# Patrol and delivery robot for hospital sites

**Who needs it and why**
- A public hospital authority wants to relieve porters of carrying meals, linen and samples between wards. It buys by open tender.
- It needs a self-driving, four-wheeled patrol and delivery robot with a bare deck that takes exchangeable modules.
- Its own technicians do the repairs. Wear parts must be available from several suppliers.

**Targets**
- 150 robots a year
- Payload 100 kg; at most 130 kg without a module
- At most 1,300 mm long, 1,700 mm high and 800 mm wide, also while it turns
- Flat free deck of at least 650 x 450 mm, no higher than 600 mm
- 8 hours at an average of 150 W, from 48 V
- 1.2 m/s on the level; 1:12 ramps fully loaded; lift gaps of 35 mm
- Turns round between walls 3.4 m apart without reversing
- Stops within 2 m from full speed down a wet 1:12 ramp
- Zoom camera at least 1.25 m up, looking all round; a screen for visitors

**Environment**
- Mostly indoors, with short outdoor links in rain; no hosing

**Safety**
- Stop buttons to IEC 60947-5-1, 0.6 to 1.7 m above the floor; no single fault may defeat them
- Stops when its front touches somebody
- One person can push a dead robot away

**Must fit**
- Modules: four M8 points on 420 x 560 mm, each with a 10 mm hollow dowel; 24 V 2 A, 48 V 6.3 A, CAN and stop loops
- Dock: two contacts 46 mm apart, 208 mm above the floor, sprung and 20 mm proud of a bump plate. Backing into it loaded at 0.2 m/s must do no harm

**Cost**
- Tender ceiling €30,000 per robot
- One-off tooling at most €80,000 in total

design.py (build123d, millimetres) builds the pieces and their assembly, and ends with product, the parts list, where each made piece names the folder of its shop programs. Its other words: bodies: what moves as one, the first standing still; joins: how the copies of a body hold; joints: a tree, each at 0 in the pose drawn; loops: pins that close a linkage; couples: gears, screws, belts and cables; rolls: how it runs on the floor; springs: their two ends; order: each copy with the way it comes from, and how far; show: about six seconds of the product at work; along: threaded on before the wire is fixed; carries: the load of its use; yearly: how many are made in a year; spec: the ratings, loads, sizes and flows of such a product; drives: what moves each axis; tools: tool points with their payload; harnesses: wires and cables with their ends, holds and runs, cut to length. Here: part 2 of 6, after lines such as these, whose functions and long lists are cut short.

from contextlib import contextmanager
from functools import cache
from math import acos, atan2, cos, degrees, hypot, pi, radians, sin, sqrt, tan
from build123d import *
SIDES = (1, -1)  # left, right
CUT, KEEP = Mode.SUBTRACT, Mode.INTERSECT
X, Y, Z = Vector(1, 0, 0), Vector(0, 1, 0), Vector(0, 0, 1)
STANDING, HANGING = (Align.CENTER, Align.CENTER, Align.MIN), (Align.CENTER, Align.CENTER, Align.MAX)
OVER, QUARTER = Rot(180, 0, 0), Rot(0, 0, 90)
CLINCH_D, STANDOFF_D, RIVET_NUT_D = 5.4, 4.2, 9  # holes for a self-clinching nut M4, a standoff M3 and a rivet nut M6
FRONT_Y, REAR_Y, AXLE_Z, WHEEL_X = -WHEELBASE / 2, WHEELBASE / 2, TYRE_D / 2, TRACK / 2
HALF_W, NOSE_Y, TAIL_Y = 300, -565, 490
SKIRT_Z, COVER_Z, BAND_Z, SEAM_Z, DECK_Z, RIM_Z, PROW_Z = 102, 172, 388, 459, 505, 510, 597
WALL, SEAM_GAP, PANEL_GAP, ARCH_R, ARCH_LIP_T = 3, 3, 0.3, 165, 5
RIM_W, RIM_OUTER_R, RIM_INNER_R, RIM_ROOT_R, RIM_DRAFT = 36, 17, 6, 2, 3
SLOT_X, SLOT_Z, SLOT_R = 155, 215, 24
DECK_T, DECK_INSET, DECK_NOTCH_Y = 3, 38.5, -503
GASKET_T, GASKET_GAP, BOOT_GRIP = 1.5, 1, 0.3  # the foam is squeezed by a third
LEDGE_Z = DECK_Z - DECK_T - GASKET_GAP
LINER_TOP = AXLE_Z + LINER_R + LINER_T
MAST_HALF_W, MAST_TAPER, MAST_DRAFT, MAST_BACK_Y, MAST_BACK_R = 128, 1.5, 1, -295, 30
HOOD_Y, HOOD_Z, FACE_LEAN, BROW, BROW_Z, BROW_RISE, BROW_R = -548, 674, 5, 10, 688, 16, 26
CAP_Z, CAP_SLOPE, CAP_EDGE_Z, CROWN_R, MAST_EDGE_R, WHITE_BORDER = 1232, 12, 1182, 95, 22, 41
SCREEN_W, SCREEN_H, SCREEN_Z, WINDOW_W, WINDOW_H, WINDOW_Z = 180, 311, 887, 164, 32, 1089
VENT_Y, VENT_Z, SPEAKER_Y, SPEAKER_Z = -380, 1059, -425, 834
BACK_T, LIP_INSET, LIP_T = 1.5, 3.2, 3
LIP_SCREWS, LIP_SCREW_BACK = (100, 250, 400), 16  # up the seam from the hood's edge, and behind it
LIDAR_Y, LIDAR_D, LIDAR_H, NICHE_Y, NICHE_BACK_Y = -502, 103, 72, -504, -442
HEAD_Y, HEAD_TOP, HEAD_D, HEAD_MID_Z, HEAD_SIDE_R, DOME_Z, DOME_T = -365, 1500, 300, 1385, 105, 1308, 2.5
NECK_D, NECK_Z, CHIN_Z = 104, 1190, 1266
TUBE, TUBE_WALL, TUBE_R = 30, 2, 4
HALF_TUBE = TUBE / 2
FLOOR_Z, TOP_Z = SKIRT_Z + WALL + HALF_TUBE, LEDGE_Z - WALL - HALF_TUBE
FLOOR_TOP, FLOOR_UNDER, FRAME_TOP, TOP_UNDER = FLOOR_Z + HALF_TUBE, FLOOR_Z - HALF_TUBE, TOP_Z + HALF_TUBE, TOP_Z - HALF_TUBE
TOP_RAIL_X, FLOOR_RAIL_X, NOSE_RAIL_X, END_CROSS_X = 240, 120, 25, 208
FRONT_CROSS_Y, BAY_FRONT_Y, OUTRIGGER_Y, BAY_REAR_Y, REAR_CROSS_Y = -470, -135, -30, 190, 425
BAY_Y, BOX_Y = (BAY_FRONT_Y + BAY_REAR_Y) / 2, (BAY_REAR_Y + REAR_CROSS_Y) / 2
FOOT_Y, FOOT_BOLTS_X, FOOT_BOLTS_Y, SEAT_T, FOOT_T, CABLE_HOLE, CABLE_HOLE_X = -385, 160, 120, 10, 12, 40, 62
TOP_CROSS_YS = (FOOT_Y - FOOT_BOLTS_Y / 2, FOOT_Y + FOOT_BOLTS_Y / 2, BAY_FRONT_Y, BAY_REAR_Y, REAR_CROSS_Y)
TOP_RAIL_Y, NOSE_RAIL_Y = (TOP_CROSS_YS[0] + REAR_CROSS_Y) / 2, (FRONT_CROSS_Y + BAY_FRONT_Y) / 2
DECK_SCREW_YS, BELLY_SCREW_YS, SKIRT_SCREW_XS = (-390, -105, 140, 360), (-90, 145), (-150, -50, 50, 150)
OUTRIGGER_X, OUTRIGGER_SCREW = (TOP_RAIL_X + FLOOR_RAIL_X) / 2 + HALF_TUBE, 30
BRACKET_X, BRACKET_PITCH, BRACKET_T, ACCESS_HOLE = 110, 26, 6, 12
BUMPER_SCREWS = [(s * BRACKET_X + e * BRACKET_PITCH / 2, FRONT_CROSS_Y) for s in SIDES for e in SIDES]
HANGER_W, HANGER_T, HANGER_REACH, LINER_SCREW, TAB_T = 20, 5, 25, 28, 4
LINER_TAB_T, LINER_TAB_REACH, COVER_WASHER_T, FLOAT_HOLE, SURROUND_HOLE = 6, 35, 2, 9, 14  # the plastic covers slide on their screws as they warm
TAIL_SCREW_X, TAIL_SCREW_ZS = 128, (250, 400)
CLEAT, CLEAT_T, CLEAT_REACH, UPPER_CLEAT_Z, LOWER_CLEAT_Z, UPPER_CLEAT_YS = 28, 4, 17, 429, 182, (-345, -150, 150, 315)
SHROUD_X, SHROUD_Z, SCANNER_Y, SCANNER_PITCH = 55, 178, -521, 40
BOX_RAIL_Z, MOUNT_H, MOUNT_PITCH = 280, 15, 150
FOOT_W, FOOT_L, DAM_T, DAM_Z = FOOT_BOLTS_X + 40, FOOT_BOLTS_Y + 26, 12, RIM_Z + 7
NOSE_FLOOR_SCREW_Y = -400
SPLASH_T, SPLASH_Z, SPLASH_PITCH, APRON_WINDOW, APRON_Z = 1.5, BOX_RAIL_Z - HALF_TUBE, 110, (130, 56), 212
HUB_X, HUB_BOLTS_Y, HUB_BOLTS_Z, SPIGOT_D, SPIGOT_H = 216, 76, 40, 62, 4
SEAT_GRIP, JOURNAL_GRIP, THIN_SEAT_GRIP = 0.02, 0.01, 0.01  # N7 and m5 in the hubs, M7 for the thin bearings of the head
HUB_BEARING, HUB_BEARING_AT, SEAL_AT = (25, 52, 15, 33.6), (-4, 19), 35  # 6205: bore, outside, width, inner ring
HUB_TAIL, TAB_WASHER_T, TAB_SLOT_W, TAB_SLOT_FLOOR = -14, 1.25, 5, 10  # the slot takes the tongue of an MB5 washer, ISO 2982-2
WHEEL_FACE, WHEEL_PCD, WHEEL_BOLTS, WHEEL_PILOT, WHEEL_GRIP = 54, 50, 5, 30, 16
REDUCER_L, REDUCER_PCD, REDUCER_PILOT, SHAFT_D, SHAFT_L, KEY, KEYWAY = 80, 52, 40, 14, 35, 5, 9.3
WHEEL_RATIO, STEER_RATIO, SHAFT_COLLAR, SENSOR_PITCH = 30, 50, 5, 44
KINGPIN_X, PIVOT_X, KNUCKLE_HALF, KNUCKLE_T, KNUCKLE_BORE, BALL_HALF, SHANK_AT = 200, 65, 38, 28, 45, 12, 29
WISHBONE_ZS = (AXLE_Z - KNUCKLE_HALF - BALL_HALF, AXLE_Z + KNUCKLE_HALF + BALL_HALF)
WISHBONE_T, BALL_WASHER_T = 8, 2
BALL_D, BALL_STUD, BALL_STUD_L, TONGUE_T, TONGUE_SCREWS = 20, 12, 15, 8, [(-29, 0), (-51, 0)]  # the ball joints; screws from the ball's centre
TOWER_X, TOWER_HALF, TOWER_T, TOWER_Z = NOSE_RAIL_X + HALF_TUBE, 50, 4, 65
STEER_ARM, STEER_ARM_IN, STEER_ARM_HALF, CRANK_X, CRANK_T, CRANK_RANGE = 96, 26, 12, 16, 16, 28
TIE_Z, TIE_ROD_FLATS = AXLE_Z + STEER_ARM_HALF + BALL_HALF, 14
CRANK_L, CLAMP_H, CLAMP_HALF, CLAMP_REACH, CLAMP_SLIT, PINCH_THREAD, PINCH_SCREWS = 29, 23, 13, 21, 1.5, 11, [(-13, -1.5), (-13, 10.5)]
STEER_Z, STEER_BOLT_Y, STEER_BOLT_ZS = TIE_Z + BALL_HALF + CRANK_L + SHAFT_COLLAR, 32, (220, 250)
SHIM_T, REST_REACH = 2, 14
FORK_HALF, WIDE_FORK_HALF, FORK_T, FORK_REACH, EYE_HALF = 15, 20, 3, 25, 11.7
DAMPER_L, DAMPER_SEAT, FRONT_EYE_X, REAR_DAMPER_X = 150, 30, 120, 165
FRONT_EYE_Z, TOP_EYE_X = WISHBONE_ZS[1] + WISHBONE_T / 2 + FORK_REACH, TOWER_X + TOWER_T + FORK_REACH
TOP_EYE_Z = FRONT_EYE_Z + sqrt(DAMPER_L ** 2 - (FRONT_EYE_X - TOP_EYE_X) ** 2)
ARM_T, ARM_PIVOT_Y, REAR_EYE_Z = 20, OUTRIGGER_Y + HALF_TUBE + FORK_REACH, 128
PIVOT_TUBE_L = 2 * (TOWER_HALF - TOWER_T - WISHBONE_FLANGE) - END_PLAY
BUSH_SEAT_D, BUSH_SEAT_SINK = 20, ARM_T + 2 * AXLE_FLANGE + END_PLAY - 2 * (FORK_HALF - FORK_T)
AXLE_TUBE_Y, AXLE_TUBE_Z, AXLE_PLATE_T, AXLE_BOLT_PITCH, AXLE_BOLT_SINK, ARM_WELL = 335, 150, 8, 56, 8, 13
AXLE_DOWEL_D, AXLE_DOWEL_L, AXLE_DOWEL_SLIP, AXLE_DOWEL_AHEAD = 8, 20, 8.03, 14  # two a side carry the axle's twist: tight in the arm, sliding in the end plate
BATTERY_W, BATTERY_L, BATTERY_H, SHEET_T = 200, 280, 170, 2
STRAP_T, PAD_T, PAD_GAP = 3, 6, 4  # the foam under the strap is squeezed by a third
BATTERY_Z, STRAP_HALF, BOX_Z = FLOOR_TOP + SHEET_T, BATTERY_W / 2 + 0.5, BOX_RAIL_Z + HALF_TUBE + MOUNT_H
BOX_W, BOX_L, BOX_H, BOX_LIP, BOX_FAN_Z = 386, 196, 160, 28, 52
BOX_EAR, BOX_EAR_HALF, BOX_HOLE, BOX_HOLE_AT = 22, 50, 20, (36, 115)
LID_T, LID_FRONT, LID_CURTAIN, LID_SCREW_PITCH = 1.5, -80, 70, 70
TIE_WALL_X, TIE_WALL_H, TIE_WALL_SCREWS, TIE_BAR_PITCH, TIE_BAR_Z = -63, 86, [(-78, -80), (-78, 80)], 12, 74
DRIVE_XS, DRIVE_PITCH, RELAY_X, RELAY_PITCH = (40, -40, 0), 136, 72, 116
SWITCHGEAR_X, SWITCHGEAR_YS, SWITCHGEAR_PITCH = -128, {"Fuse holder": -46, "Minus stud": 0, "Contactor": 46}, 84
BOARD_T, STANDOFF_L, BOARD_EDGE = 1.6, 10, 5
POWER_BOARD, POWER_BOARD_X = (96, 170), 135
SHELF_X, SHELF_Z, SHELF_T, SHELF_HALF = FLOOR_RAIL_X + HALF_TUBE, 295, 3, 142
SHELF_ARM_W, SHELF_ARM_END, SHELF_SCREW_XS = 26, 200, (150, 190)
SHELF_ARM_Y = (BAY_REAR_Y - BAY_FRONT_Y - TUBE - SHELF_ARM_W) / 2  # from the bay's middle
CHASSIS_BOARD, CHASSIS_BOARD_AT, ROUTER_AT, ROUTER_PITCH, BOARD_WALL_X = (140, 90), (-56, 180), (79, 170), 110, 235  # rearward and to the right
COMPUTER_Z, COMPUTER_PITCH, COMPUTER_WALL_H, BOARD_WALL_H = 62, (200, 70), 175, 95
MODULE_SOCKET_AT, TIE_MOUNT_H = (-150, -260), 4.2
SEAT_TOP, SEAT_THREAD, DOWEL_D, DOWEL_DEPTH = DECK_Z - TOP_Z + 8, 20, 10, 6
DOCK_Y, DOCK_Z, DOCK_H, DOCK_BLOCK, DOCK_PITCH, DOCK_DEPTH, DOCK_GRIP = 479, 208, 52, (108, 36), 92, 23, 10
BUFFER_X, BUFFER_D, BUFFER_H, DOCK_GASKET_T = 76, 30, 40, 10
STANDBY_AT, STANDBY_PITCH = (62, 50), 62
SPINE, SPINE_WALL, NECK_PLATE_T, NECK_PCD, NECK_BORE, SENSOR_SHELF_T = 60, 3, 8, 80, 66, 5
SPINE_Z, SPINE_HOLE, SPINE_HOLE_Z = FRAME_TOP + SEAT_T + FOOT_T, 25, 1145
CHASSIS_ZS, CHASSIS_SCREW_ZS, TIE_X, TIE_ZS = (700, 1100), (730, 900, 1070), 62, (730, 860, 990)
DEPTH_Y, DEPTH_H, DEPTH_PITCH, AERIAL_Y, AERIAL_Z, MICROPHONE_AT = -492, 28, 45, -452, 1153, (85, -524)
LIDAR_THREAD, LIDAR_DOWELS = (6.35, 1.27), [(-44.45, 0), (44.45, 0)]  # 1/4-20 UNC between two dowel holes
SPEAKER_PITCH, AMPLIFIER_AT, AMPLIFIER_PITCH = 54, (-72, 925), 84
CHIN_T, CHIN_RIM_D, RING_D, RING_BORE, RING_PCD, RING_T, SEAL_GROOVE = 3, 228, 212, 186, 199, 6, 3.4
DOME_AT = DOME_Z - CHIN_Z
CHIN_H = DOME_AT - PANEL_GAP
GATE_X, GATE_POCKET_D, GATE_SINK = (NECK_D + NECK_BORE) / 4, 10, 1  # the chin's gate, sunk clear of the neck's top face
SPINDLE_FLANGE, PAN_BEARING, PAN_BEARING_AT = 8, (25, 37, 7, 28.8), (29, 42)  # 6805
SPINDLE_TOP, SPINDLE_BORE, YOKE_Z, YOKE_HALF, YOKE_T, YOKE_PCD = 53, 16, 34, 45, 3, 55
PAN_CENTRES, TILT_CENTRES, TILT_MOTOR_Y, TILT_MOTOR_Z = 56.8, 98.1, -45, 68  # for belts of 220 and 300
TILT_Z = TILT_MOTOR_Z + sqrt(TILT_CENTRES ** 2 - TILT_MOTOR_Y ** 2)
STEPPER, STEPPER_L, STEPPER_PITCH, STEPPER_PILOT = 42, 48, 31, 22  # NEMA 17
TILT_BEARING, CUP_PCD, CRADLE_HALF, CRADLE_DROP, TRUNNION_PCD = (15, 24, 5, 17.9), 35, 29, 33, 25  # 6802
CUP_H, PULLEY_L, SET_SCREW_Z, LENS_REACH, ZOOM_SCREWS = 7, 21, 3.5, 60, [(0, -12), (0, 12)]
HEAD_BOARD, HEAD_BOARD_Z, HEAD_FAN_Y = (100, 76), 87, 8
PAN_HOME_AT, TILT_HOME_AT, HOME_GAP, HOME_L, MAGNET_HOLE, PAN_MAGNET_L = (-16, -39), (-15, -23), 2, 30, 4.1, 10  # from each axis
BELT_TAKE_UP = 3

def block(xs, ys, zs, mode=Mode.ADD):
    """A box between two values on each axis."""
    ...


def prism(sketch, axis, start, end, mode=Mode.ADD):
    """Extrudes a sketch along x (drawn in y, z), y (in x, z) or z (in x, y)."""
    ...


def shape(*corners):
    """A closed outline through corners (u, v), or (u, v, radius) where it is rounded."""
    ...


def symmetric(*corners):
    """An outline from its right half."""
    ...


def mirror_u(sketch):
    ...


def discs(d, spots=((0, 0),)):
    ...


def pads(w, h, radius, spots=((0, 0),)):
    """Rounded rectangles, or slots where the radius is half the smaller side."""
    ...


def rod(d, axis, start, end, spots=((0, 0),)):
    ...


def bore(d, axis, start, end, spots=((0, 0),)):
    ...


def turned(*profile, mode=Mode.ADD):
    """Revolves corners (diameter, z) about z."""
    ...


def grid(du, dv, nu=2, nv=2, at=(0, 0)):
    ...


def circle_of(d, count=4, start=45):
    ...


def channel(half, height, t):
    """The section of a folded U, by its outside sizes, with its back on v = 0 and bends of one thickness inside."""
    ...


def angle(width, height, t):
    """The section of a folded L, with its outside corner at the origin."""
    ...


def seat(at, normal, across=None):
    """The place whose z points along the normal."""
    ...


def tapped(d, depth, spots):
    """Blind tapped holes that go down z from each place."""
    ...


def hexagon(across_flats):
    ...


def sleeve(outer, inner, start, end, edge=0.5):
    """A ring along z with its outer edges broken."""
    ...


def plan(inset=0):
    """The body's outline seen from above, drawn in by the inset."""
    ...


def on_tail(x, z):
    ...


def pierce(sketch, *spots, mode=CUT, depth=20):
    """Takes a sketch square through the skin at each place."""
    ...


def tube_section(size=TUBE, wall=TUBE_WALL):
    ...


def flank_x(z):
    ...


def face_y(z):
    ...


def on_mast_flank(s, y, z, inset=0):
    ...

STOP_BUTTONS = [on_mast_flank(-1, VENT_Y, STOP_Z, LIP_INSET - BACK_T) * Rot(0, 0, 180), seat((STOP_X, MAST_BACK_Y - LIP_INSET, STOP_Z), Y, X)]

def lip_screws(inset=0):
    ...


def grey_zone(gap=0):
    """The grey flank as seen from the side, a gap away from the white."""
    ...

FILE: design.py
def make_mast_lip():
    """Bonded inside a flank of the mast front; x runs up the seam."""
    with BuildPart() as part:
        prism(pads(LIP_SCREWS[-1] - LIP_SCREWS[0] + 80, 44, 5, [(0, 10)]) - discs(4.5, [(up - LIP_SCREWS[1], 0) for up in LIP_SCREWS]), "z", -LIP_T / 2, LIP_T / 2)
    return part.part


@cache
def mast_wedge(inset, back_y, radius):
    """What lies between the tapering flanks and before an upright back."""
    with BuildPart() as body:
        prism(symmetric(*((flank_x(z) - inset / cos(radians(MAST_TAPER)), z) for z in (SEAM_Z, CAP_Z))), "y", NOSE_Y, back_y)
        fillet(body.faces().sort_by(Axis.Y)[-1].edges().sort_by(SortBy.LENGTH)[-2:], radius)
    return body.part


def make_mast_back():
    back, radius = MAST_BACK_Y - LIP_INSET, MAST_BACK_R - LIP_INSET
    with BuildPart() as part:
        prism(grey_zone(0.5), "x", -HALF_W, HALF_W)
        seam = HOOD_Y + WHITE_BORDER  # below the niche, the flanks run on to the prow
        prism(shape((seam + 1, DECK_Z - 2), (seam - 4, DECK_Z - 2), (seam - 9, PROW_Z - 12), (seam + 1, PROW_Z - 4)), "x", -HALF_W, HALF_W)
        block((-70, 70), (back - 10, FRONT_Y), (HOOD_Z, CAP_EDGE_Z + 12))  # the tongue that carries the cap
        add(mast_wedge(LIP_INSET - BACK_T, back, radius), mode=KEEP)
        add(mast_wedge(LIP_INSET, back - BACK_T, radius - BACK_T), mode=CUT)
        pierce(pads(64, 5, 2.5, grid(0, 10, 1, 9)), *(on_mast_flank(s, VENT_Y, VENT_Z) for s in SIDES))
        pierce(discs(4, grid(8, 8, 8, 9)), *(on_mast_flank(s, SPEAKER_Y, SPEAKER_Z) for s in SIDES))
        pierce(discs(4.5), *lip_screws())
        pierce(discs(22.3), *STOP_BUTTONS)  # IEC 60947-5-1
    return part.part


def make_mast_boot():
    """The blend from the mast into the deck; it presses on the mast back."""
    half = flank_x(DECK_Z) - LIP_INSET + BACK_T - BOOT_GRIP
    with BuildPart() as part:
        with BuildLine() as path:
            back = MAST_BACK_Y - LIP_INSET - BOOT_GRIP
            FilletPolyline((half, DECK_NOTCH_Y), (half, back), (-half, back), (-half, DECK_NOTCH_Y), radius=MAST_BACK_R - LIP_INSET - BOOT_GRIP)
        section = shape((0, 0), (16, 0), (16, 1.5), (1.5, 1.5, 14), (1.5, 16), (0, 16))
        sweep(Pos(half, DECK_NOTCH_Y) * (Plane.XZ * section), path.line)
    return part.part


def make_hood_floor():
    half = MAST_HALF_W - WALL - 0.5
    with BuildPart() as part:
        prism(symmetric((half, HOOD_Y - BROW + WALL + 0.4, MAST_EDGE_R - WALL), (half, NICHE_BACK_Y + 4, 5)) - discs(10.2, [MICROPHONE_AT]), "z", 0, WALL)
    return part.part


def make_lidar_niche():
    """The dark wall behind the lidar."""
    half, mouth, back = MAST_HALF_W - 4, LIDAR_D / 2 + 9, LIDAR_D / 2 - 12
    shift = SHEET_T * tan(atan2(NICHE_BACK_Y - NICHE_Y, mouth - back) / 2)
    with BuildPart() as part:
        prism(symmetric((back, NICHE_BACK_Y, SHEET_T), (mouth, NICHE_Y, 2 * SHEET_T), (half, NICHE_Y), (half, NICHE_Y + SHEET_T),
                        (mouth + shift, NICHE_Y + SHEET_T, SHEET_T), (back + shift, NICHE_BACK_Y + SHEET_T, 2 * SHEET_T)), "z", 0, HOOD_Z - PROW_Z - 1)
        bore(22, "y", NICHE_Y, HEAD_Y, [(0, 17)])
    return part.part


def make_depth_window():
    with BuildPart() as part:
        prism(pads(WINDOW_W + 0.6, WINDOW_H + 0.6, WINDOW_H), "z", -WALL, 0)
    return part.part


def make_neck():
    height = CHIN_Z - NECK_Z
    with BuildPart() as part:
        turned((NECK_BORE, 0), (NECK_D - 1, 0), (NECK_D, 0.5), (NECK_D, height - 0.5), (NECK_D - 1, height), (NECK_BORE + 1, height), (NECK_BORE, height - 0.5))
        tapped(5, 14, [Pos(x, y, height) for x, y in circle_of(NECK_PCD)] + [Pos(x, y) * OVER for x, y in circle_of(NECK_PCD, start=0)])
    return part.part


@cache
def chin_body(inset=0):
    """A spherical bowl on the neck's top."""
    foot, rim, high = NECK_D / 2 + 3, CHIN_RIM_D / 2, DOME_AT - 5
    centre = (rim ** 2 + high ** 2 - foot ** 2) / (2 * high)
    with BuildPart() as body:
        with Locations((0, 0, centre)):
            Sphere(hypot(foot, centre) - inset)
        turned((0, inset), (CHIN_RIM_D - 3, inset), (CHIN_RIM_D, DOME_AT), (0, DOME_AT), mode=KEEP)
    return body.part


def make_chin():
    ledge, screws = DOME_AT - RING_T, circle_of(RING_PCD)
    with BuildPart() as room:
        add(chin_body(CHIN_T))
        turned((0, 0), (RING_D - 0.5, 0), (RING_D + 1, DOME_AT), (0, DOME_AT), mode=KEEP)
        turned((0, DOME_AT - SEAL_GROOVE), (RING_D + 4.8, DOME_AT - SEAL_GROOVE), (RING_D + 5, DOME_AT), (0, DOME_AT))  # the O-ring's seat
    with BuildPart() as part:
        rod(2 * HEAD_D, "z", 0, CHIN_H)
        add(room.part, mode=CUT)
        with Locations(*screws):  # bosses under the dome ring, and the wells of their screws
            Cone(7.5, 6.5, ledge, align=STANDING)
            Cone(5, 4.2, ledge - CHIN_T, align=STANDING, mode=CUT)
        add(chin_body(), mode=KEEP)
        bore(4.5, "z", 0, ledge, screws)
        bore(NECK_BORE + 0.5, "z", 0, CHIN_T)
        bore(5.5, "z", 0, CHIN_T, circle_of(NECK_PCD))
        bore(GATE_POCKET_D, "z", 0, GATE_SINK, [(GATE_X, 0)])
    return part.part


@cache
def dome_body(inset=0, neck=5):
    """A flattened ball of two arcs on a shoulder and a short neck."""
    side_x, rise = HEAD_D / 2 - HEAD_SIDE_R, HEAD_TOP - HEAD_MID_Z
    crown_r = (side_x ** 2 + rise ** 2 - HEAD_SIDE_R ** 2) / (2 * (rise - HEAD_SIDE_R))
    centre, mouth = Vector(side_x, HEAD_MID_Z - DOME_Z), RING_BORE / 2 - 0.3 - inset
    blend = centre + Vector(side_x, crown_r - rise).normalized() * (HEAD_SIDE_R - inset)
    shoulder = (side_x + sqrt((HEAD_SIDE_R - inset) ** 2 - (centre.Y - inset) ** 2), inset)
    with BuildPart() as body:
        with BuildSketch(Plane.XZ):
            with BuildLine():
                crown = TangentArc((0, HEAD_TOP - DOME_Z - inset), blend, tangent=(1, 0))
                TangentArc(blend, shoulder, tangent=crown % 1)
                Polyline(shoulder, (mouth, inset), (mouth, -neck), (0, -neck), crown @ 0)
            make_face()
            if inset:
                fillet(vertices().sort_by_distance((mouth, inset, 0))[0], inset)
        revolve(axis=Axis.Z)
    return body.part


def make_dome():
    """Its maker blows it freely from cast sheet through a ring, so that no tool, seam or weld marks what the camera looks through."""
    with BuildPart() as part:
        add(dome_body())
        add(dome_body(DOME_T), mode=CUT)
    return part.part


# ---------------------------------------------------------------- Frame

def frame_tube(length, top=(), under=()):
    """A tube along x, with holes for M6 rivet nuts and a vent for welding."""
    with BuildPart() as part:
        prism(tube_section(), "x", -length / 2, length / 2)
        for spots, s in ((top, 1), (under, -1)):
            if spots:
                bore(RIVET_NUT_D, "z", 0, s * TUBE, [(x, 0) for x in spots])
        bore(4, "z", 0, -TUBE)
    return part.part


def make_top_rail():
    return frame_tube(REAR_CROSS_Y - TOP_CROSS_YS[0] + TUBE, top=[y - TOP_RAIL_Y for y in DECK_SCREW_YS])


def make_top_cross_tube():
    return frame_tube(2 * TOP_RAIL_X - TUBE)


def make_floor_rail():
    return frame_tube(BAY_REAR_Y - BAY_FRONT_Y - TUBE, top=[0], under=[y - BAY_Y for y in BELLY_SCREW_YS])


def make_floor_cross_tube():
    return frame_tube(2 * FLOOR_RAIL_X + TUBE)


def make_upright():
    return frame_tube(TOP_UNDER - FLOOR_TOP)


def make_outrigger():
    return frame_tube(TOP_RAIL_X - FLOOR_RAIL_X, under=[OUTRIGGER_SCREW])


def make_nose_rail():
    return frame_tube(BAY_FRONT_Y - FRONT_CROSS_Y - TUBE, under=[NOSE_FLOOR_SCREW_Y - NOSE_RAIL_Y])


def make_front_cross_tube():
    """The bumper's screws go in through its underside, and bear inside its top wall."""
    spots = [(x, 0) for x, _ in BUMPER_SCREWS]
    with BuildPart() as part:
        add(frame_tube(2 * END_CROSS_X, under=SKIRT_SCREW_XS))
        bore(6.6, "z", 0, TUBE, spots)
        bore(ACCESS_HOLE, "z", 0, -TUBE, spots)
    return part.part


def make_rear_cross_tube():
    return frame_tube(2 * END_CROSS_X, under=SKIRT_SCREW_XS)


def make_box_rail():
    return frame_tube(REAR_CROSS_Y - BAY_REAR_Y - TUBE, top=[s * MOUNT_PITCH / 2 for s in SIDES], under=[s * SPLASH_PITCH / 2 for s in SIDES])


def make_tower():
    """A channel, open outward, between whose flanges the wishbones swing."""
    with BuildPart() as part:
        prism(channel(TOWER_HALF, 50, TOWER_T), "z", 0, FRAME_TOP - TOWER_Z)
        bore(10.1, "x", -TOWER_HALF, TOWER_HALF, [(PIVOT_X - TOWER_X, z - TOWER_Z) for z in WISHBONE_ZS])
        bore(22, "x", -TOWER_HALF, TOWER_HALF, [(TOP_EYE_X - TOWER_X, TOP_EYE_Z - TOWER_Z)])  # for the damper's screw and its key
        bore(6.6, "y", 0, TOWER_T, [(s * STEER_BOLT_Y, z - TOWER_Z) for s in SIDES for z in STEER_BOLT_ZS])
    return part.part


def fork(half):
    with BuildPart() as part:
        prism(channel(half, FORK_REACH + HALF_TUBE, FORK_T), "y", -HALF_TUBE, HALF_TUBE)
        prism(pads(TUBE, 2 * FORK_REACH + TUBE, HALF_TUBE), "x", -half, half, KEEP)
        bore(10.1, "x", -half, half, [(0, FORK_REACH)])
    return part.part


def make_fork():
    return fork(FORK_HALF)


def make_wide_fork():
    return fork(WIDE_FORK_HALF)


def hanger(height, holes):
    """An angle whose foot, on z = 0, reaches along y and is tapped M5."""
    with BuildPart() as part:
        prism(angle(HANGER_REACH + 10, height, HANGER_T), "x", -HANGER_W / 2, HANGER_W / 2)
        bore(5, "z", 0, HANGER_T, [(0, y) for y in holes])
    return part.part


def make_cover_hanger():
    return hanger(FRAME_TOP - UPPER_CLEAT_Z, [HANGER_REACH])


def make_liner_hanger():
    return hanger(TOP_Z + 8 - LINER_TOP, [LINER_SCREW])


def make_liner_tab():
    """Tapped M5 at the origin, and welded at its -y end."""
    with BuildPart() as part:
        prism(shape((-LINER_TAB_REACH, -HANGER_W / 2), (10, -HANGER_W / 2, 4), (10, HANGER_W / 2, 4), (-LINER_TAB_REACH, HANGER_W / 2)) - discs(5), "x", -LINER_TAB_T / 2, LINER_TAB_T / 2)
    return part.part


def make_tail_hanger():
    """Its leg lies on a rear upright, and its foot, tapped M5, behind the tail panel; the right one is turned over."""
    foot, leg = on_tail(TAIL_SCREW_X, 0) * Pos(0, 0, -WALL - 0.15), FLOOR_RAIL_X - HALF_TUBE
    tips, way = [(foot * Pos(-10, 0, -t)).position for t in (0, HANGER_T)], Plane(foot).x_dir
    knees = [tip + way * ((x - tip.X) / way.X) for tip, x in zip(tips, (leg - HANGER_T, leg))]
    with BuildPart() as part:
        prism(shape((leg - HANGER_T, REAR_CROSS_Y - 10), (knees[0].X, knees[0].Y, 2 * HANGER_T), *((tip.X, tip.Y) for tip in tips),
                    (knees[1].X, knees[1].Y, HANGER_T), (leg, REAR_CROSS_Y - 10)), "z", -HANGER_W / 2, HANGER_W / 2)
        pierce(discs(5), foot)
    return part.part


def make_dock_bracket():
    """A yoke between the rear uprights, tapped for the charging contacts and both buffers."""
    with BuildPart() as part:
        prism(Pos(0, DOCK_Y) * Rot(0, 0, 180) * channel(FLOOR_RAIL_X - HALF_TUBE, DOCK_Y - REAR_CROSS_Y + 5, HANGER_T), "z", -DOCK_H / 2, DOCK_H / 2)
        prism(pads(32, 16, 8), "y", REAR_CROSS_Y, DOCK_Y, CUT)
        bore(4, "y", REAR_CROSS_Y, DOCK_Y, grid(DOCK_PITCH, 0, 2, 1))
        bore(8, "y", REAR_CROSS_Y, DOCK_Y, grid(2 * BUFFER_X, 0, 2, 1))
    return part.part


def make_dock_gasket():
    """Hugs contacts and buffers; the tail panel squeezes it against the bracket."""
    with BuildPart() as part:
        prism(pads(2 * BUFFER_X + BUFFER_D + 14, DOCK_H, 14) - pads(*DOCK_BLOCK, 6) - discs(BUFFER_D, grid(2 * BUFFER_X, 0, 2, 1)), "z", 0, DOCK_GASKET_T)
    return part.part


def foot_plate(thickness, hole):
    with BuildPart() as part:
        prism(pads(FOOT_W, FOOT_L, 8), "z", 0, thickness)
        bore(hole, "z", 0, thickness, grid(FOOT_BOLTS_X, FOOT_BOLTS_Y))
        bore(CABLE_HOLE, "z", 0, thickness, grid(2 * CABLE_HOLE_X, 0, 2, 1))
        bore(16, "z", 0, thickness, [(0, HEAD_Y - FOOT_Y)])  # vents the spine
    return part.part


def make_mast_seat():
    return foot_plate(SEAT_T, 8)


def module_seat_blank():
    """As it is welded in; the deck's gasket seals on its shoulder."""
    ledge = LEDGE_Z - DECK_Z + SEAT_TOP
    with BuildPart() as part:
        turned((0, 0), (TUBE - 1, 0), (TUBE, 0.5), (TUBE, 15.5), (TUBE - 2, 16.5), (TUBE - 2, ledge), (16, ledge), (16, SEAT_TOP - 0.5), (15, SEAT_TOP), (0, SEAT_TOP))
    return part.part


def make_module_seat():
    """A blind M8 for a module's bolt, under an H7 bore for its hollow dowel; all four are cut through one jig, after welding."""
    floor = SEAT_TOP - DOWEL_DEPTH
    with BuildPart() as part:
        add(module_seat_blank())
        tapped(8, SEAT_THREAD, [(0, 0, SEAT_TOP)])
        turned((0, floor - 0.3 * DOWEL_D), (DOWEL_D, floor), (DOWEL_D, SEAT_TOP), (0, SEAT_TOP), mode=CUT)
    return part.part


def make_socket_tab():
    reach = MODULE_SOCKET_AT[1] - TOP_CROSS_YS[1]
    with BuildPart() as part:
        prism(symmetric((24, -reach, 3), (24, 24, 10)) - discs(22.3), "z", -TAB_T, 0)
    return part.part


def make_damper_post():
    with BuildPart() as part:
        sleeve(20, 10, 0, REAR_DAMPER_X - EYE_HALF - FLOOR_RAIL_X - HALF_TUBE)
    return part.part


def make_sensor_bridge():
    """Lies across the nose rails, under the steering sensor."""
    with BuildPart() as part:
        prism(pads(2 * NOSE_RAIL_X, 64, 3) - discs(4, grid(0, SENSOR_PITCH, 1, 2)), "z", 0, TAB_T)
    return part.part


def make_battery_tray():
    with BuildPart() as part:
        prism(channel(BATTERY_L / 2 + SHEET_T + 1, 22, SHEET_T), "x", -FLOOR_RAIL_X - 10, FLOOR_RAIL_X + 10)
        bore(12, "z", 0, SHEET_T, grid(2 * FLOOR_RAIL_X, 0, 2, 1))
        prism(pads(140, 90, 15, grid(0, 125, 1, 2)), "z", 0, SHEET_T, CUT)
    return part.part


def make_battery_strap():
    half, t, top = STRAP_HALF, STRAP_T, BATTERY_H + PAD_GAP
    with BuildPart() as part:
        prism(symmetric((half, top, 2 * t), (half, 0, 3 * t), (FLOOR_RAIL_X + 12, 0), (FLOOR_RAIL_X + 12, t), (half + t, t, 2 * t), (half + t, top + t, 3 * t)), "y", -25, 25)
        bore(6.6, "z", 0, t, grid(2 * FLOOR_RAIL_X, 0, 2, 1))
    return part.part


def make_battery_pad():
    with BuildPart() as part:
        prism(pads(BATTERY_W - 20, 44, 3), "z", -PAD_T, 0)
    return part.part


def board_holes(size, at=(0, 0)):
    return grid(size[0] - 2 * BOARD_EDGE, size[1] - 2 * BOARD_EDGE, at=at)


DRIVE_SCREWS = [(x, e * DRIVE_PITCH / 2) for x in DRIVE_XS for e in SIDES]
BOX_SCREWS = DRIVE_SCREWS + grid(0, RELAY_PITCH, 1, 2, (RELAY_X, 0)) + [spot for y in SWITCHGEAR_YS.values() for spot in grid(SWITCHGEAR_PITCH, 0, 2, 1, (SWITCHGEAR_X, y))]
LID_SCREWS = grid(BOX_W + BOX_EAR + 4, LID_SCREW_PITCH)


def make_drive_box():
    """A folded tray with low lips, over which cables and air pass, a fan in its left wall, and an ear on each wall for the lid."""
    half, t = BOX_W / 2, SHEET_T
    x, y = half - 3 * t, BOX_L / 2 - 3 * t
    with BuildPart() as part:
        prism(symmetric((half, 0, 2 * t), (half, BOX_H - t, t), (half + BOX_EAR, BOX_H - t), (half + BOX_EAR, BOX_H), (half - t, BOX_H, 2 * t), (half - t, t, t)), "y", -y, y)
        for e in SIDES:
            block((-BOX_W, BOX_W), (e * BOX_EAR_HALF, e * y), (BOX_H - 5 * t, BOX_H), CUT)
        prism(channel(BOX_L / 2, BOX_LIP, SHEET_T), "x", -x, x)
        bore(6.6, "z", 0, SHEET_T, grid(2 * FLOOR_RAIL_X, MOUNT_PITCH))
        bore(CLINCH_D, "z", 0, BOX_H, BOX_SCREWS + TIE_WALL_SCREWS + LID_SCREWS)
        bore(BOX_HOLE, "x", x, BOX_W, [BOX_HOLE_AT])
        bore(STANDOFF_D, "z", 0, SHEET_T, board_holes(POWER_BOARD, (POWER_BOARD_X, 0)))
        for y in range(-24, 25, 8):  # the fan's grille
            prism(pads(5, round(2 * sqrt(28 ** 2 - y ** 2)), 2.5, [(y, BOX_FAN_Z)]), "x", x, BOX_W, CUT)
        bore(CLINCH_D, "x", x, BOX_W, grid(50, 50, at=(0, BOX_FAN_Z)) + grid(0, STANDBY_PITCH, 1, 2, STANDBY_AT))
    return part.part


def make_box_lid():
    """Roofs the drive box: a curtain hangs toward the tail, and the front edge is turned up behind the loom."""
    rear, t = BOX_L / 2, LID_T
    with BuildPart() as part:
        prism(shape((LID_FRONT, 14), (LID_FRONT, 0, 2 * t), (rear, 0, t), (rear, -LID_CURTAIN), (rear + t, -LID_CURTAIN), (rear + t, t, 2 * t),
                    (LID_FRONT + t, t, t), (LID_FRONT + t, 14)), "x", -BOX_W / 2, BOX_W / 2)
        prism(pads(BOX_W + 2 * BOX_EAR, 2 * BOX_EAR_HALF, 5) - discs(4.5, LID_SCREWS), "z", 0, t)
    return part.part


def make_tie_wall():
    """An insulating angle between studs and drives, with a row of bars to which the power leads are tied."""
    half = BOX_L / 2 - 8
    with BuildPart() as part:
        prism(Pos(TIE_WALL_X, 0) * mirror_u(angle(24, TIE_WALL_H, WALL)), "y", -half, half)
        block((-BOX_W, TIE_WALL_X - 14), (-70, 70), (0, WALL), CUT)  # clear of the switchgear's feet
        bore(4.5, "z", 0, WALL, TIE_WALL_SCREWS)
        prism(pads(5, 10, 2, [((k + 0.5) * TIE_BAR_PITCH, TIE_BAR_Z) for k in range(-3, 7)]), "x", TIE_WALL_X - WALL, TIE_WALL_X, CUT)
    return part.part


def make_shelf_arm():
    """Reaches outward from an upright of the battery bay, and is tapped M5."""
    half, root = SHELF_ARM_W / 2, FLOOR_RAIL_X - 10
    with BuildPart() as part:
        prism(shape((root, -half), (SHELF_ARM_END, -half, 5), (SHELF_ARM_END, half, 5), (root, half)) - discs(5, [(x, 0) for x in SHELF_SCREW_XS]), "z", -HANGER_T, 0)
        bore(ACCESS_HOLE, "z", -HANGER_T, 0, [(ROUTER_AT[1], 0)])  # clears the router's rear screw
    return part.part


def shelf_screws(s):
    """The shelves are drawn about the bay's middle, x to the rear and y to the right."""
    return [(e * SHELF_ARM_Y, -s * x) for e in SIDES for x in SHELF_SCREW_XS]


def make_computer_shelf():
    """An angle left of the battery; it lifts out through the hatch with the computer on it."""
    wall = COMPUTER_PITCH[0] / 2 + 12
    with BuildPart() as part:
        prism(Pos(-SHELF_X, 0) * mirror_u(angle(SHELF_ARM_END - SHELF_X, COMPUTER_WALL_H, SHELF_T)), "x", -SHELF_HALF, SHELF_HALF)
        prism(symmetric((SHELF_HALF, 0), (SHELF_HALF, 30, 5), (wall, 110, 10), (wall, COMPUTER_WALL_H, 10)), "y", -HALF_W, 0, KEEP)
        bore(5.5, "z", 0, SHELF_T, shelf_screws(1))
        bore(CLINCH_D, "y", -HALF_W, 0, grid(*COMPUTER_PITCH, at=(0, COMPUTER_Z)))
    return part.part


def make_board_shelf():
    """An angle right of the battery, for chassis board and router; its outer wall keeps spray off, and takes their cables' ties."""
    with BuildPart() as part:
        prism(Pos(BOARD_WALL_X, 0) * mirror_u(angle(BOARD_WALL_X - SHELF_X + 2, BOARD_WALL_H, SHELF_T)), "x", -SHELF_HALF, SHELF_HALF)
        fillet(part.edges().filter_by(Axis.Y).group_by(Axis.Z)[-1], 10)
        bore(5.5, "z", 0, SHELF_T, shelf_screws(-1))
        bore(CLINCH_D, "z", 0, SHELF_T, grid(ROUTER_PITCH, 0, 2, 1, ROUTER_AT))
        bore(STANDOFF_D, "z", 0, SHELF_T, board_holes(CHASSIS_BOARD, CHASSIS_BOARD_AT))
    return part.part

def make_scanner_shroud():
    """The dark floor and back of the slot in the nose; the flat scanner hangs under it."""
    with BuildPart() as part:
        prism(Pos(FRONT_CROSS_Y - HALF_TUBE, 0) * mirror_u(angle(100, 56, SHEET_T)), "x", -SLOT_X - 10, SLOT_X + 10)
        prism(plan(2 * WALL + 1), "z", 0, 56, KEEP)
        bore(42, "z", 0, SHEET_T, [(0, SCANNER_Y)])
        bore(3.4, "z", 0, SHEET_T, grid(SCANNER_PITCH, SCANNER_PITCH, at=(0, SCANNER_Y)))
        bore(5.5, "z", 0, SHEET_T, [(s * SHROUD_X, FRONT_CROSS_Y - HALF_TUBE - HANGER_REACH) for s in SIDES])
    return part.part


# ---------------------------------------------------------------- Hubs, suspension and steering

HUB_BOLTS = grid(HUB_BOLTS_Y, HUB_BOLTS_Z)


def make_hub_housing():
    """Two 6205 seats and a seal's; z = 0 is the face that is bolted on."""
    outside, inboard, outboard, nose = HUB_BEARING[1] - SEAT_GRIP, HUB_BEARING_AT[0] + HUB_BEARING[2], HUB_BEARING_AT[1], SEAL_AT + 7
    with BuildPart() as part:
        turned((outside + 1, -SPIGOT_H), (SPIGOT_D - 1.1, -SPIGOT_H), (SPIGOT_D - 0.1, 0.5 - SPIGOT_H), (SPIGOT_D - 0.1, 0), (103, 0), (104, 0.5), (104, 13.5), (103, 14),
               (66, 14, 2), (66, nose - 1), (64, nose), (outside + 1, nose), (outside, nose - 1), (outside, outboard), (46, outboard), (46, inboard),
               (outside, inboard), (outside, 0.5 - SPIGOT_H))
        bore(8, "z", 0, 14, HUB_BOLTS)
    return part.part


def make_hub_shaft():
    """M25 x 1.5 for a KM5 nut with a slot for its tab washer, a bore with a DIN 6885 keyway for the reducer, and the wheel's flange."""
    journal, tail, shoulder = HUB_BEARING[0], HUB_TAIL, HUB_BEARING_AT[1] + HUB_BEARING[2]
    tight, relief = journal + JOURNAL_GRIP, HUB_BEARING_AT[0]
    with BuildPart() as part:
        turned((SHAFT_D, tail), (journal - 2, tail), (journal, tail + 1), (journal, relief), (journal - 2.2, relief), (journal - 2.2, relief + 4), (tight, relief + 4),
               (tight, shoulder), (31, shoulder), (32, shoulder + 1), (32, WHEEL_FACE - 10), (68, WHEEL_FACE - 10), (69, WHEEL_FACE - 9.5), (69, WHEEL_FACE - 0.5), (68, WHEEL_FACE),
               (WHEEL_PILOT, WHEEL_FACE), (WHEEL_PILOT, WHEEL_FACE + 4), (WHEEL_PILOT - 2, WHEEL_FACE + 5), (20, WHEEL_FACE + 5), (20, 22), (SHAFT_D, 20))
        block((0, KEYWAY), (-KEY / 2, KEY / 2), (tail, 22), CUT)
        prism(pads(TAB_SLOT_W, 2 * (relief - tail) + TAB_SLOT_W, TAB_SLOT_W, [(0, tail)]), "x", -TAB_SLOT_FLOOR, -journal, CUT)
        bore(8, "z", WHEEL_FACE - 10, WHEEL_FACE, circle_of(WHEEL_PCD, WHEEL_BOLTS, 90))
    return part.part


def make_bearing_spacer():
    with BuildPart() as part:
        sleeve(31, HUB_BEARING[0] + 0.2, 0, HUB_BEARING_AT[1] - HUB_BEARING_AT[0] - HUB_BEARING[2])
    return part.part


def knuckle_form():
    """About the kingpin, with its Ackermann arm behind."""
    face, half = HUB_X - KINGPIN_X, HUB_BOLTS_Y / 2 + 11
    back, eye = face - KNUCKLE_T, (-STEER_ARM_IN, STEER_ARM)
    with BuildPart() as part:
        prism(pads(KNUCKLE_T, 2 * half, 4, [(face - KNUCKLE_T / 2, 0)]), "z", -KNUCKLE_HALF, KNUCKLE_HALF)
        prism(shape((back, 0), (face, 0), (face, half + 6, 10), (eye[0] + 8, eye[1] + 14, 12), (eye[0] - 14, eye[1] + 14, 12),
                    (eye[0] - 14, eye[1] - 8, 12), (back, half + 6, 12)), "z", -STEER_ARM_HALF, STEER_ARM_HALF)
    return part.part


def make_knuckle():
    """The right one is the same piece turned over."""
    face = HUB_X - KINGPIN_X
    back, eye = face - KNUCKLE_T, (-STEER_ARM_IN, STEER_ARM)
    with BuildPart() as part:
        add(knuckle_form())
        bore(KNUCKLE_BORE, "x", back, face)
        bore(SPIGOT_D, "x", face - SPIGOT_H - 0.5, face)
        bore(9, "x", back, face, HUB_BOLTS)
        bore(BALL_STUD, "z", -KNUCKLE_HALF, KNUCKLE_HALF)
        bore(10, "z", -KNUCKLE_HALF, KNUCKLE_HALF, [eye])
    return part.part


def make_pivot_tube():
    with BuildPart() as part:
        sleeve(20, 12, -PIVOT_TUBE_L / 2, PIVOT_TUBE_L / 2)
    return part.part


def make_wishbone_plate():
    """Reaches along x from the pivot tube, and is tapped for the ball joint's tongue."""
    reach = KINGPIN_X - PIVOT_X
    tip = reach + TONGUE_SCREWS[0][0] + 12
    with BuildPart() as part:
        prism(shape((10, -40), (tip, -16, 6), (tip, 16, 6), (10, 40)), "z", -WISHBONE_T / 2, WISHBONE_T / 2)
        bore(8, "z", -WISHBONE_T, WISHBONE_T, [(reach + u, v) for u, v in TONGUE_SCREWS])
        prism(pads(14, 40, 7, [(27, 0)]), "z", -WISHBONE_T, WISHBONE_T, CUT)
    return part.part


def make_tie_rod():
    half = (KINGPIN_X - STEER_ARM_IN - CRANK_X) / 2 - SHANK_AT
    with BuildPart() as part:
        prism(hexagon(TIE_ROD_FLATS), "z", -half, half)
        tapped(10, 24, [Pos(0, 0, half), Pos(0, 0, -half) * OVER])
    return part.part


def crank_form():
    """The arm, a clamp block round the shaft, and a hub that bears on the shaft's collar."""
    head = [(CLAMP_HALF, STEER_ARM - 24, 12), (CRANK_X + 11, STEER_ARM - 8, 10), (CRANK_X + 11, STEER_ARM + 11, 10)]
    butt = [(-CLAMP_REACH, -CLAMP_HALF, 2), (CLAMP_HALF, -CLAMP_HALF, 2)]
    with BuildPart() as part:
        prism(shape(*butt, *head, *((-u, *rest) for u, *rest in reversed(head)), (-CLAMP_HALF, 36, 12), (-CLAMP_REACH, 22, 6)), "z", 0, CRANK_T)
        prism(shape(*butt, (CLAMP_HALF, 18, 2), (-CLAMP_REACH, 18, 2)), "z", CRANK_T - CLAMP_H, 0)
        rod(25, "z", CRANK_T - CRANK_L, 0)
    return part.part


def make_steering_crank():
    """Two M6 of class 12.9 draw its slit shut on the shaft, so that the key only clocks it; just past full lock its neck meets a tower."""
    hub = CRANK_T - CRANK_L
    with BuildPart() as part:
        add(crank_form())
        bore(SHAFT_D, "z", hub, CRANK_T)
        block((0, KEYWAY), (-KEY / 2, KEY / 2), (hub, CRANK_T), CUT)  # DIN 6885
        block((-TUBE, 0), (-CLAMP_SLIT / 2, CLAMP_SLIT / 2), (hub, CRANK_T), CUT)
        bore(6.6, "y", -CLAMP_HALF, 0, PINCH_SCREWS)
        tapped(6, PINCH_THREAD, [seat((x, 0, z), -Y) for x, z in PINCH_SCREWS])
        bore(10, "z", 0, CRANK_T, [(s * CRANK_X, STEER_ARM) for s in SIDES])
    return part.part


def make_steering_bracket():
    with BuildPart() as part:
        prism(channel(TOWER_X - SHIM_T, STEER_BOLT_ZS[1] - STEER_Z + 14, TOWER_T), "y", -STEER_BOLT_Y - 12, STEER_BOLT_Y + 12)
        bore(REDUCER_PILOT + 0.3, "z", 0, TOWER_T)
        bore(5.5, "z", 0, TOWER_T, circle_of(REDUCER_PCD))
        bore(RIVET_NUT_D, "x", -TOWER_X, TOWER_X, [(s * STEER_BOLT_Y, z - STEER_Z + TOWER_T) for s in SIDES for z in STEER_BOLT_ZS])
    return part.part


def make_steering_shim():
    """Slides down over the rivet nuts' heads; 1.5, 2 or 2.5 thick, as the gap asks."""
    low, high = STEER_BOLT_ZS[0] - STEER_Z - 12, STEER_BOLT_ZS[1] - STEER_Z
    with BuildPart() as part:
        prism(symmetric((STEER_BOLT_Y + 12, low, 2), (STEER_BOLT_Y + 12, high + 22, 5)), "x", -SHIM_T / 2, SHIM_T / 2)
        prism(pads(11, 2 * high + 11, 11, grid(2 * STEER_BOLT_Y, 0, 2, 1)), "x", -SHIM_T, SHIM_T, CUT)
    return part.part


def make_steering_rest():
    """A ledge on a tower, which stops the steering bracket at its screw holes."""
    with BuildPart() as part:
        prism(shape((0, -20), (0, 20), (-REST_REACH, 20, 3), (-REST_REACH, -20, 3)), "z", -TAB_T, 0)
    return part.part


AXLE_BOLTS = grid(0, AXLE_BOLT_PITCH, 1, 2, (AXLE_TUBE_Y - REAR_Y, AXLE_TUBE_Z - AXLE_Z))
AXLE_DOWELS = [(u - AXLE_DOWEL_AHEAD, v) for u, v in AXLE_BOLTS]


def make_left_trailing_arm():
    """About the wheel's axis, x to the rear, y up; z = 0 is the face for the hub."""
    pivot, eye = (ARM_PIVOT_Y - REAR_Y, FLOOR_Z - AXLE_Z), (BAY_REAR_Y - REAR_Y, REAR_EYE_Z - AXLE_Z)
    tail, top = AXLE_BOLTS[1][0] + 16, AXLE_BOLTS[1][1] + 14
    with BuildPart() as part:
        prism(shape((pivot[0] - 16, pivot[1] - 16, 15), (-95, -26, 60), (-45, -44, 30), (45, -44, 30), (tail, -20, 12), (tail, top, 12),
                    (45, top, 30), (-45, 44, 30), (-95, 16, 60), (pivot[0] - 16, pivot[1] + 16, 15)), "z", -ARM_T, 0)
        bore(SPIGOT_D, "z", -ARM_WELL, 0)
        bore(REDUCER_PILOT, "z", -ARM_T, 0)
        bore(5.5, "z", -ARM_T, 0, circle_of(REDUCER_PCD))
        bore(9, "z", -ARM_T, 0, HUB_BOLTS + AXLE_BOLTS)
        bore(15, "z", -AXLE_BOLT_SINK, 0, AXLE_BOLTS)
        bore(AXLE_DOWEL_D, "z", -ARM_T, 0, AXLE_DOWELS)
        bore(12, "z", -ARM_T, 0, [pivot])
        bore(BUSH_SEAT_D, "z", -BUSH_SEAT_SINK, 0, [pivot])  # spot face for the outer bush
        bore(10, "z", -ARM_T, 0, [eye])
    return part.part


def make_right_trailing_arm():
    return mirror(make_left_trailing_arm(), Plane.YZ)


def make_damper_spacer():
    with BuildPart() as part:
        sleeve(20, 10.5, 0, HUB_X - ARM_T - REAR_DAMPER_X - EYE_HALF)
    return part.part


def make_axle_tube():
    return frame_tube(2 * (HUB_X - ARM_T - AXLE_PLATE_T))


def make_axle_end_plate():
    """About the tube's axis, x to the rear; z = 0 is the face for the arm."""
    front, rear = -AXLE_DOWEL_AHEAD - 12, HALF_TUBE + 4
    with BuildPart() as part:
        prism(pads(rear - front, AXLE_BOLT_PITCH + 24, 5, [((front + rear) / 2, 0)]), "z", -AXLE_PLATE_T, 0)
        bore(8, "z", -AXLE_PLATE_T, 0, grid(0, AXLE_BOLT_PITCH, 1, 2))
        bore(AXLE_DOWEL_SLIP, "z", -AXLE_PLATE_T, 0, grid(0, AXLE_BOLT_PITCH, 1, 2, (-AXLE_DOWEL_AHEAD, 0)))
    return part.part


# ---------------------------------------------------------------- Inside the mast

def make_mast_foot():
    return foot_plate(FOOT_T, 9)


def make_spine():
    with BuildPart() as part:
        prism(tube_section(SPINE, SPINE_WALL), "z", 0, NECK_Z - NECK_PLATE_T - SPINE_Z)
        bore(RIVET_NUT_D, "y", 0, SPINE, [(0, z - SPINE_Z) for z in CHASSIS_SCREW_ZS])
        bore(SPINE_HOLE, "x", 0, -SPINE, [(0, SPINE_HOLE_Z - SPINE_Z)])  # for the slip ring's lead
    return part.part


def make_neck_plate():
    with BuildPart() as part:
        prism(discs(NECK_D - 4) - discs(30) - discs(5.5, circle_of(NECK_PCD, start=0)), "z", -NECK_PLATE_T, 0)
    return part.part


def make_lidar_shelf():
    """The floor of the niche, level with the prow."""
    half, stem = MAST_HALF_W - 4, LIDAR_D / 2 + 14
    with BuildPart() as part:
        prism(symmetric((half, NOSE_Y), (half, NICHE_Y + 8, 3), (stem, NICHE_Y + 8, 8), (stem, NICHE_BACK_Y + 8, 8), (SPINE / 2 - 6, HEAD_Y - SPINE / 2)), "z", -SENSOR_SHELF_T, 0)
        prism(plan(RIM_W - 3), "z", -SENSOR_SHELF_T, 0, KEEP)
        bore(7, "z", -SENSOR_SHELF_T, 0, [(0, LIDAR_Y)])
        bore(4, "z", -SENSOR_SHELF_T, 0, [(x, LIDAR_Y + y) for x, y in LIDAR_DOWELS])
    return part.part


def make_camera_shelf():
    with BuildPart() as part:
        prism(symmetric((36, DEPTH_Y - 10, 5), (36, DEPTH_Y + 20, 10), (SPINE / 2 - 6, HEAD_Y - SPINE / 2)), "z", -SENSOR_SHELF_T, 0)
        bore(10, "z", -SENSOR_SHELF_T, 0, [(0, HEAD_Y - NECK_PCD / 2)])  # for the driver of a neck screw
        bore(5, "z", -SENSOR_SHELF_T, 0, grid(DEPTH_PITCH, 0, 2, 1, (0, DEPTH_Y)))
    return part.part


def make_aerial_shelf():
    """Holds the aerial under the plastic crown, above the metal flanks and the depth camera."""
    with BuildPart() as part:
        prism(symmetric((SPINE / 2 - 6, AERIAL_Y - 26, 10), (SPINE / 2 - 6, HEAD_Y - SPINE / 2)), "z", -SENSOR_SHELF_T, 0)
        bore(10, "z", -SENSOR_SHELF_T, 0, [(0, HEAD_Y - NECK_PCD / 2)])  # for a neck screw
    return part.part


CHASSIS_INSET, CHASSIS_BACK_Y = LIP_INSET + LIP_T, HEAD_Y + SPINE / 2 + SHEET_T
SPEAKERS = [on_mast_flank(s, SPEAKER_Y, SPEAKER_Z, CHASSIS_INSET) for s in SIDES]


def make_mast_chassis():
    """A channel on the spine's back that carries covers, speakers, amplifier and cables."""
    low, high = CHASSIS_ZS
    front = [(face_y(z) + WHITE_BORDER + 5, z, 5) for z in (high, low)]
    with BuildPart() as part:
        prism(shape((FRONT_Y, low), (FRONT_Y, high), *front), "x", -HALF_W, HALF_W)
        add(mast_wedge(CHASSIS_INSET, CHASSIS_BACK_Y, 2 * SHEET_T), mode=KEEP)
        add(mast_wedge(CHASSIS_INSET + SHEET_T, CHASSIS_BACK_Y - SHEET_T, SHEET_T), mode=CUT)
        pierce(discs(CLINCH_D), *lip_screws())
        pierce(discs(56) + discs(3.4, grid(SPEAKER_PITCH, SPEAKER_PITCH)), *SPEAKERS)
        pierce(pads(70, 150, 12), *(on_mast_flank(s, VENT_Y - 8, VENT_Z - 50) for s in SIDES))
        bore(6.6, "y", HEAD_Y, FRONT_Y, [(0, z) for z in CHASSIS_SCREW_ZS])
        bore(CLINCH_D, "y", HEAD_Y, FRONT_Y, grid(0, AMPLIFIER_PITCH, 1, 2, AMPLIFIER_AT))
        prism(pads(4, 10, 2, [(s * TIE_X + e * 8, z) for s in SIDES for e in SIDES for z in TIE_ZS]), "y", HEAD_Y, FRONT_Y, CUT)  # bridges for cable ties
    return part.part


# ---------------------------------------------------------------- The camera's gimbal

CUP_SCREWS, TRUNNION_SCREWS = circle_of(CUP_PCD, 3, 270), circle_of(TRUNNION_PCD, 3, 270)
YOKE_FRONT, YOKE_REAR, YOKE_FLANGE = TILT_MOTOR_Y - 23, HEAD_BOARD[0] / 2 + 3, 22
CHEEK_SCREWS = grid(44, 0, 3, 1, (-14, YOKE_FLANGE - 7))


def make_spindle():
    """Clamps the chin to the neck; hollow for the slip ring, with a DIN 471 groove."""
    journal, groove = PAN_BEARING[0], PAN_BEARING_AT[1] + PAN_BEARING[2]
    with BuildPart() as part:
        turned((SPINDLE_BORE, -3), (NECK_BORE - 1.1, -3), (NECK_BORE - 0.1, -2.5), (NECK_BORE - 0.1, CHIN_T), (95, CHIN_T), (96, CHIN_T + 0.5), (96, SPINDLE_FLANGE - 0.5),
               (95, SPINDLE_FLANGE), (journal, SPINDLE_FLANGE), (journal, groove), (23.9, groove), (23.9, groove + 1.3), (journal, groove + 1.3),
               (journal, SPINDLE_TOP - 0.5), (journal - 1, SPINDLE_TOP), (SPINDLE_BORE, SPINDLE_TOP))
        bore(5.5, "z", CHIN_T, SPINDLE_FLANGE, circle_of(NECK_PCD))
        bore(MAGNET_HOLE, "z", CHIN_T, SPINDLE_FLANGE, [PAN_HOME_AT])
    return part.part


def make_pan_hub():
    outside, width, flange = PAN_BEARING[1] - THIN_SEAT_GRIP, PAN_BEARING[2], YOKE_Z - PAN_BEARING_AT[0]
    top = PAN_BEARING_AT[1] - PAN_BEARING_AT[0] + width
    with BuildPart() as part:
        turned((outside + 1, 0), (63, 0), (64, 0.5), (64, flange - 0.5), (63, flange), (43.8, flange), (43.8, top - 0.5), (42.8, top), (outside + 1, top), (outside, top - 0.5),
               (outside, top - width), (34, top - width), (34, width), (outside, width), (outside, 0.5))
        bore(3, "z", 0, flange, circle_of(YOKE_PCD))
    return part.part


def make_pan_spacer():
    with BuildPart() as part:
        sleeve(28.5, PAN_BEARING[0] + 0.2, 0, PAN_BEARING_AT[1] - PAN_BEARING_AT[0] - PAN_BEARING[2])
    return part.part


def stepper_holes(at):
    """NEMA 17, slotted to tension the belt."""
    pilot = STEPPER_PILOT + 1
    return pads(pilot, pilot + BELT_TAKE_UP, pilot, [at]) + pads(3.4, 3.4 + BELT_TAKE_UP, 3.4, grid(STEPPER_PITCH, STEPPER_PITCH, at=at))


def yoke_side():
    """A cheek's outline, with a slot down which the trunnion goes to its bore."""
    axis = TILT_Z - YOKE_Z
    outline = shape((YOKE_FRONT, 0), (YOKE_REAR, 0), (YOKE_REAR, axis - 18, 8), (22, axis + 20, 8), (-22, axis + 20, 8), (YOKE_FRONT, axis - 30, 8))
    return outline - discs(26.2, [(0, axis)]) - pads(19, 30, 1, [(0, axis + 15)]) - discs(3, [(y, axis + z) for y, z in CUP_SCREWS])


def make_yoke():
    """Its floor carries the pan motor, its left cheek the tilt motor; a low flange takes the right cheek."""
    inner = YOKE_HALF - YOKE_T
    with BuildPart() as part:
        prism(Pos(YOKE_T / 2, 0) * channel(YOKE_HALF - YOKE_T / 2, TILT_Z, YOKE_T), "y", YOKE_FRONT, YOKE_REAR)
        prism(yoke_side(), "x", -YOKE_HALF, YOKE_HALF, KEEP)
        block((-YOKE_HALF, 0), (YOKE_FRONT, YOKE_REAR), (YOKE_FLANGE, TILT_Z), CUT)
        prism(symmetric((32, YOKE_REAR), (24, PAN_CENTRES + 23, 5)), "z", 0, YOKE_T)
        prism(discs(44) + discs(3.4, circle_of(YOKE_PCD)) + stepper_holes((0, PAN_CENTRES)), "z", 0, YOKE_T, CUT)
        bore(5.3, "z", 0, YOKE_T, [PAN_HOME_AT])
        prism(stepper_holes((TILT_MOTOR_Y, TILT_MOTOR_Z - YOKE_Z)), "x", inner, YOKE_HALF, CUT)
        bore(3, "x", 0, -YOKE_HALF, CHEEK_SCREWS)
    return part.part


def make_yoke_cheek():
    """Carries board, fan and the tilt's home switch."""
    board = HEAD_BOARD_Z - YOKE_Z
    with BuildPart() as part:
        prism(yoke_side(), "x", 0, YOKE_T)
        bore(3.4, "x", 0, YOKE_T, CHEEK_SCREWS)
        bore(STANDOFF_D, "x", 0, YOKE_T, board_holes(HEAD_BOARD, (0, board)))
        bore(5.3, "x", 0, YOKE_T, [(TILT_HOME_AT[0], TILT_HOME_AT[1] + TILT_Z - YOKE_Z)])
        bore(25, "x", 0, YOKE_T, [(HEAD_FAN_Y, board)])
        bore(3, "x", 0, YOKE_T, grid(24, 24, at=(HEAD_FAN_Y, board)))
    return part.part


def make_bearing_cup():
    outside = TILT_BEARING[1] - THIN_SEAT_GRIP
    with BuildPart() as part:
        turned((21.5, -YOKE_T), (25, -YOKE_T), (26, 0.5 - YOKE_T), (26, 0), (42, 0), (43, 0.5), (43, CUP_H - 0.5), (42, CUP_H), (outside + 1, CUP_H),
               (outside, CUP_H - 0.5), (outside, CUP_H - TILT_BEARING[2]), (21.5, CUP_H - TILT_BEARING[2]))
        bore(3.4, "z", 0, CUP_H, CUP_SCREWS)
    return part.part


def make_trunnion():
    journal, shoulder = TILT_BEARING[0], YOKE_HALF + CUP_H - TILT_BEARING[2] - CRADLE_HALF
    groove = shoulder + TILT_BEARING[2]  # DIN 471
    end = groove + PULLEY_L
    with BuildPart() as part:
        turned((10.5, 0), (31, 0), (32, 0.5), (32, 2.5), (31, 3), (17.5, 3), (17.5, shoulder), (journal, shoulder), (journal, groove), (14.3, groove),
               (14.3, groove + 1.1), (journal, groove + 1.1), (journal, end - 0.5), (journal - 1, end), (10.5, end))
        bore(3.4, "z", 0, 3, TRUNNION_SCREWS)
    return part.part


def make_cradle():
    """About the tilt axis."""
    with BuildPart() as part:
        prism(Pos(0, -CRADLE_DROP) * channel(CRADLE_HALF, CRADLE_DROP + 20, YOKE_T), "y", -20, 20)
        prism(pads(40, 100, 20, [(0, -30)]), "x", -CRADLE_HALF, CRADLE_HALF, KEEP)
        prism(discs(14) + discs(3, TRUNNION_SCREWS), "x", -CRADLE_HALF, CRADLE_HALF, CUT)
        bore(3.4, "z", -CRADLE_DROP, YOKE_T - CRADLE_DROP, ZOOM_SCREWS)
        bore(MAGNET_HOLE, "x", -CRADLE_HALF, 0, [TILT_HOME_AT])
    return part.part


def make_dome_ring():
    """Its turned rim enters the O-ring by a lead-in of 20 degrees, to ISO 3601-2."""
    with BuildPart() as part:
        turned((RING_BORE, -RING_T), (RING_D - 1.5, -RING_T), (RING_D, 2 - RING_T), (RING_D, -0.3), (RING_D - 0.6, 0), (RING_BORE, 0))
        bore(4, "z", -RING_T, 0, circle_of(RING_PCD))
    return part.part


# ---------------------------------------------------------------- Circuit boards

def bare_board(size):
    with BuildPart() as part:
        prism(pads(*size, 3) - discs(3.2, board_holes(size)), "z", 0, BOARD_T)
    return part.part


def make_power_board():
    return bare_board(POWER_BOARD)
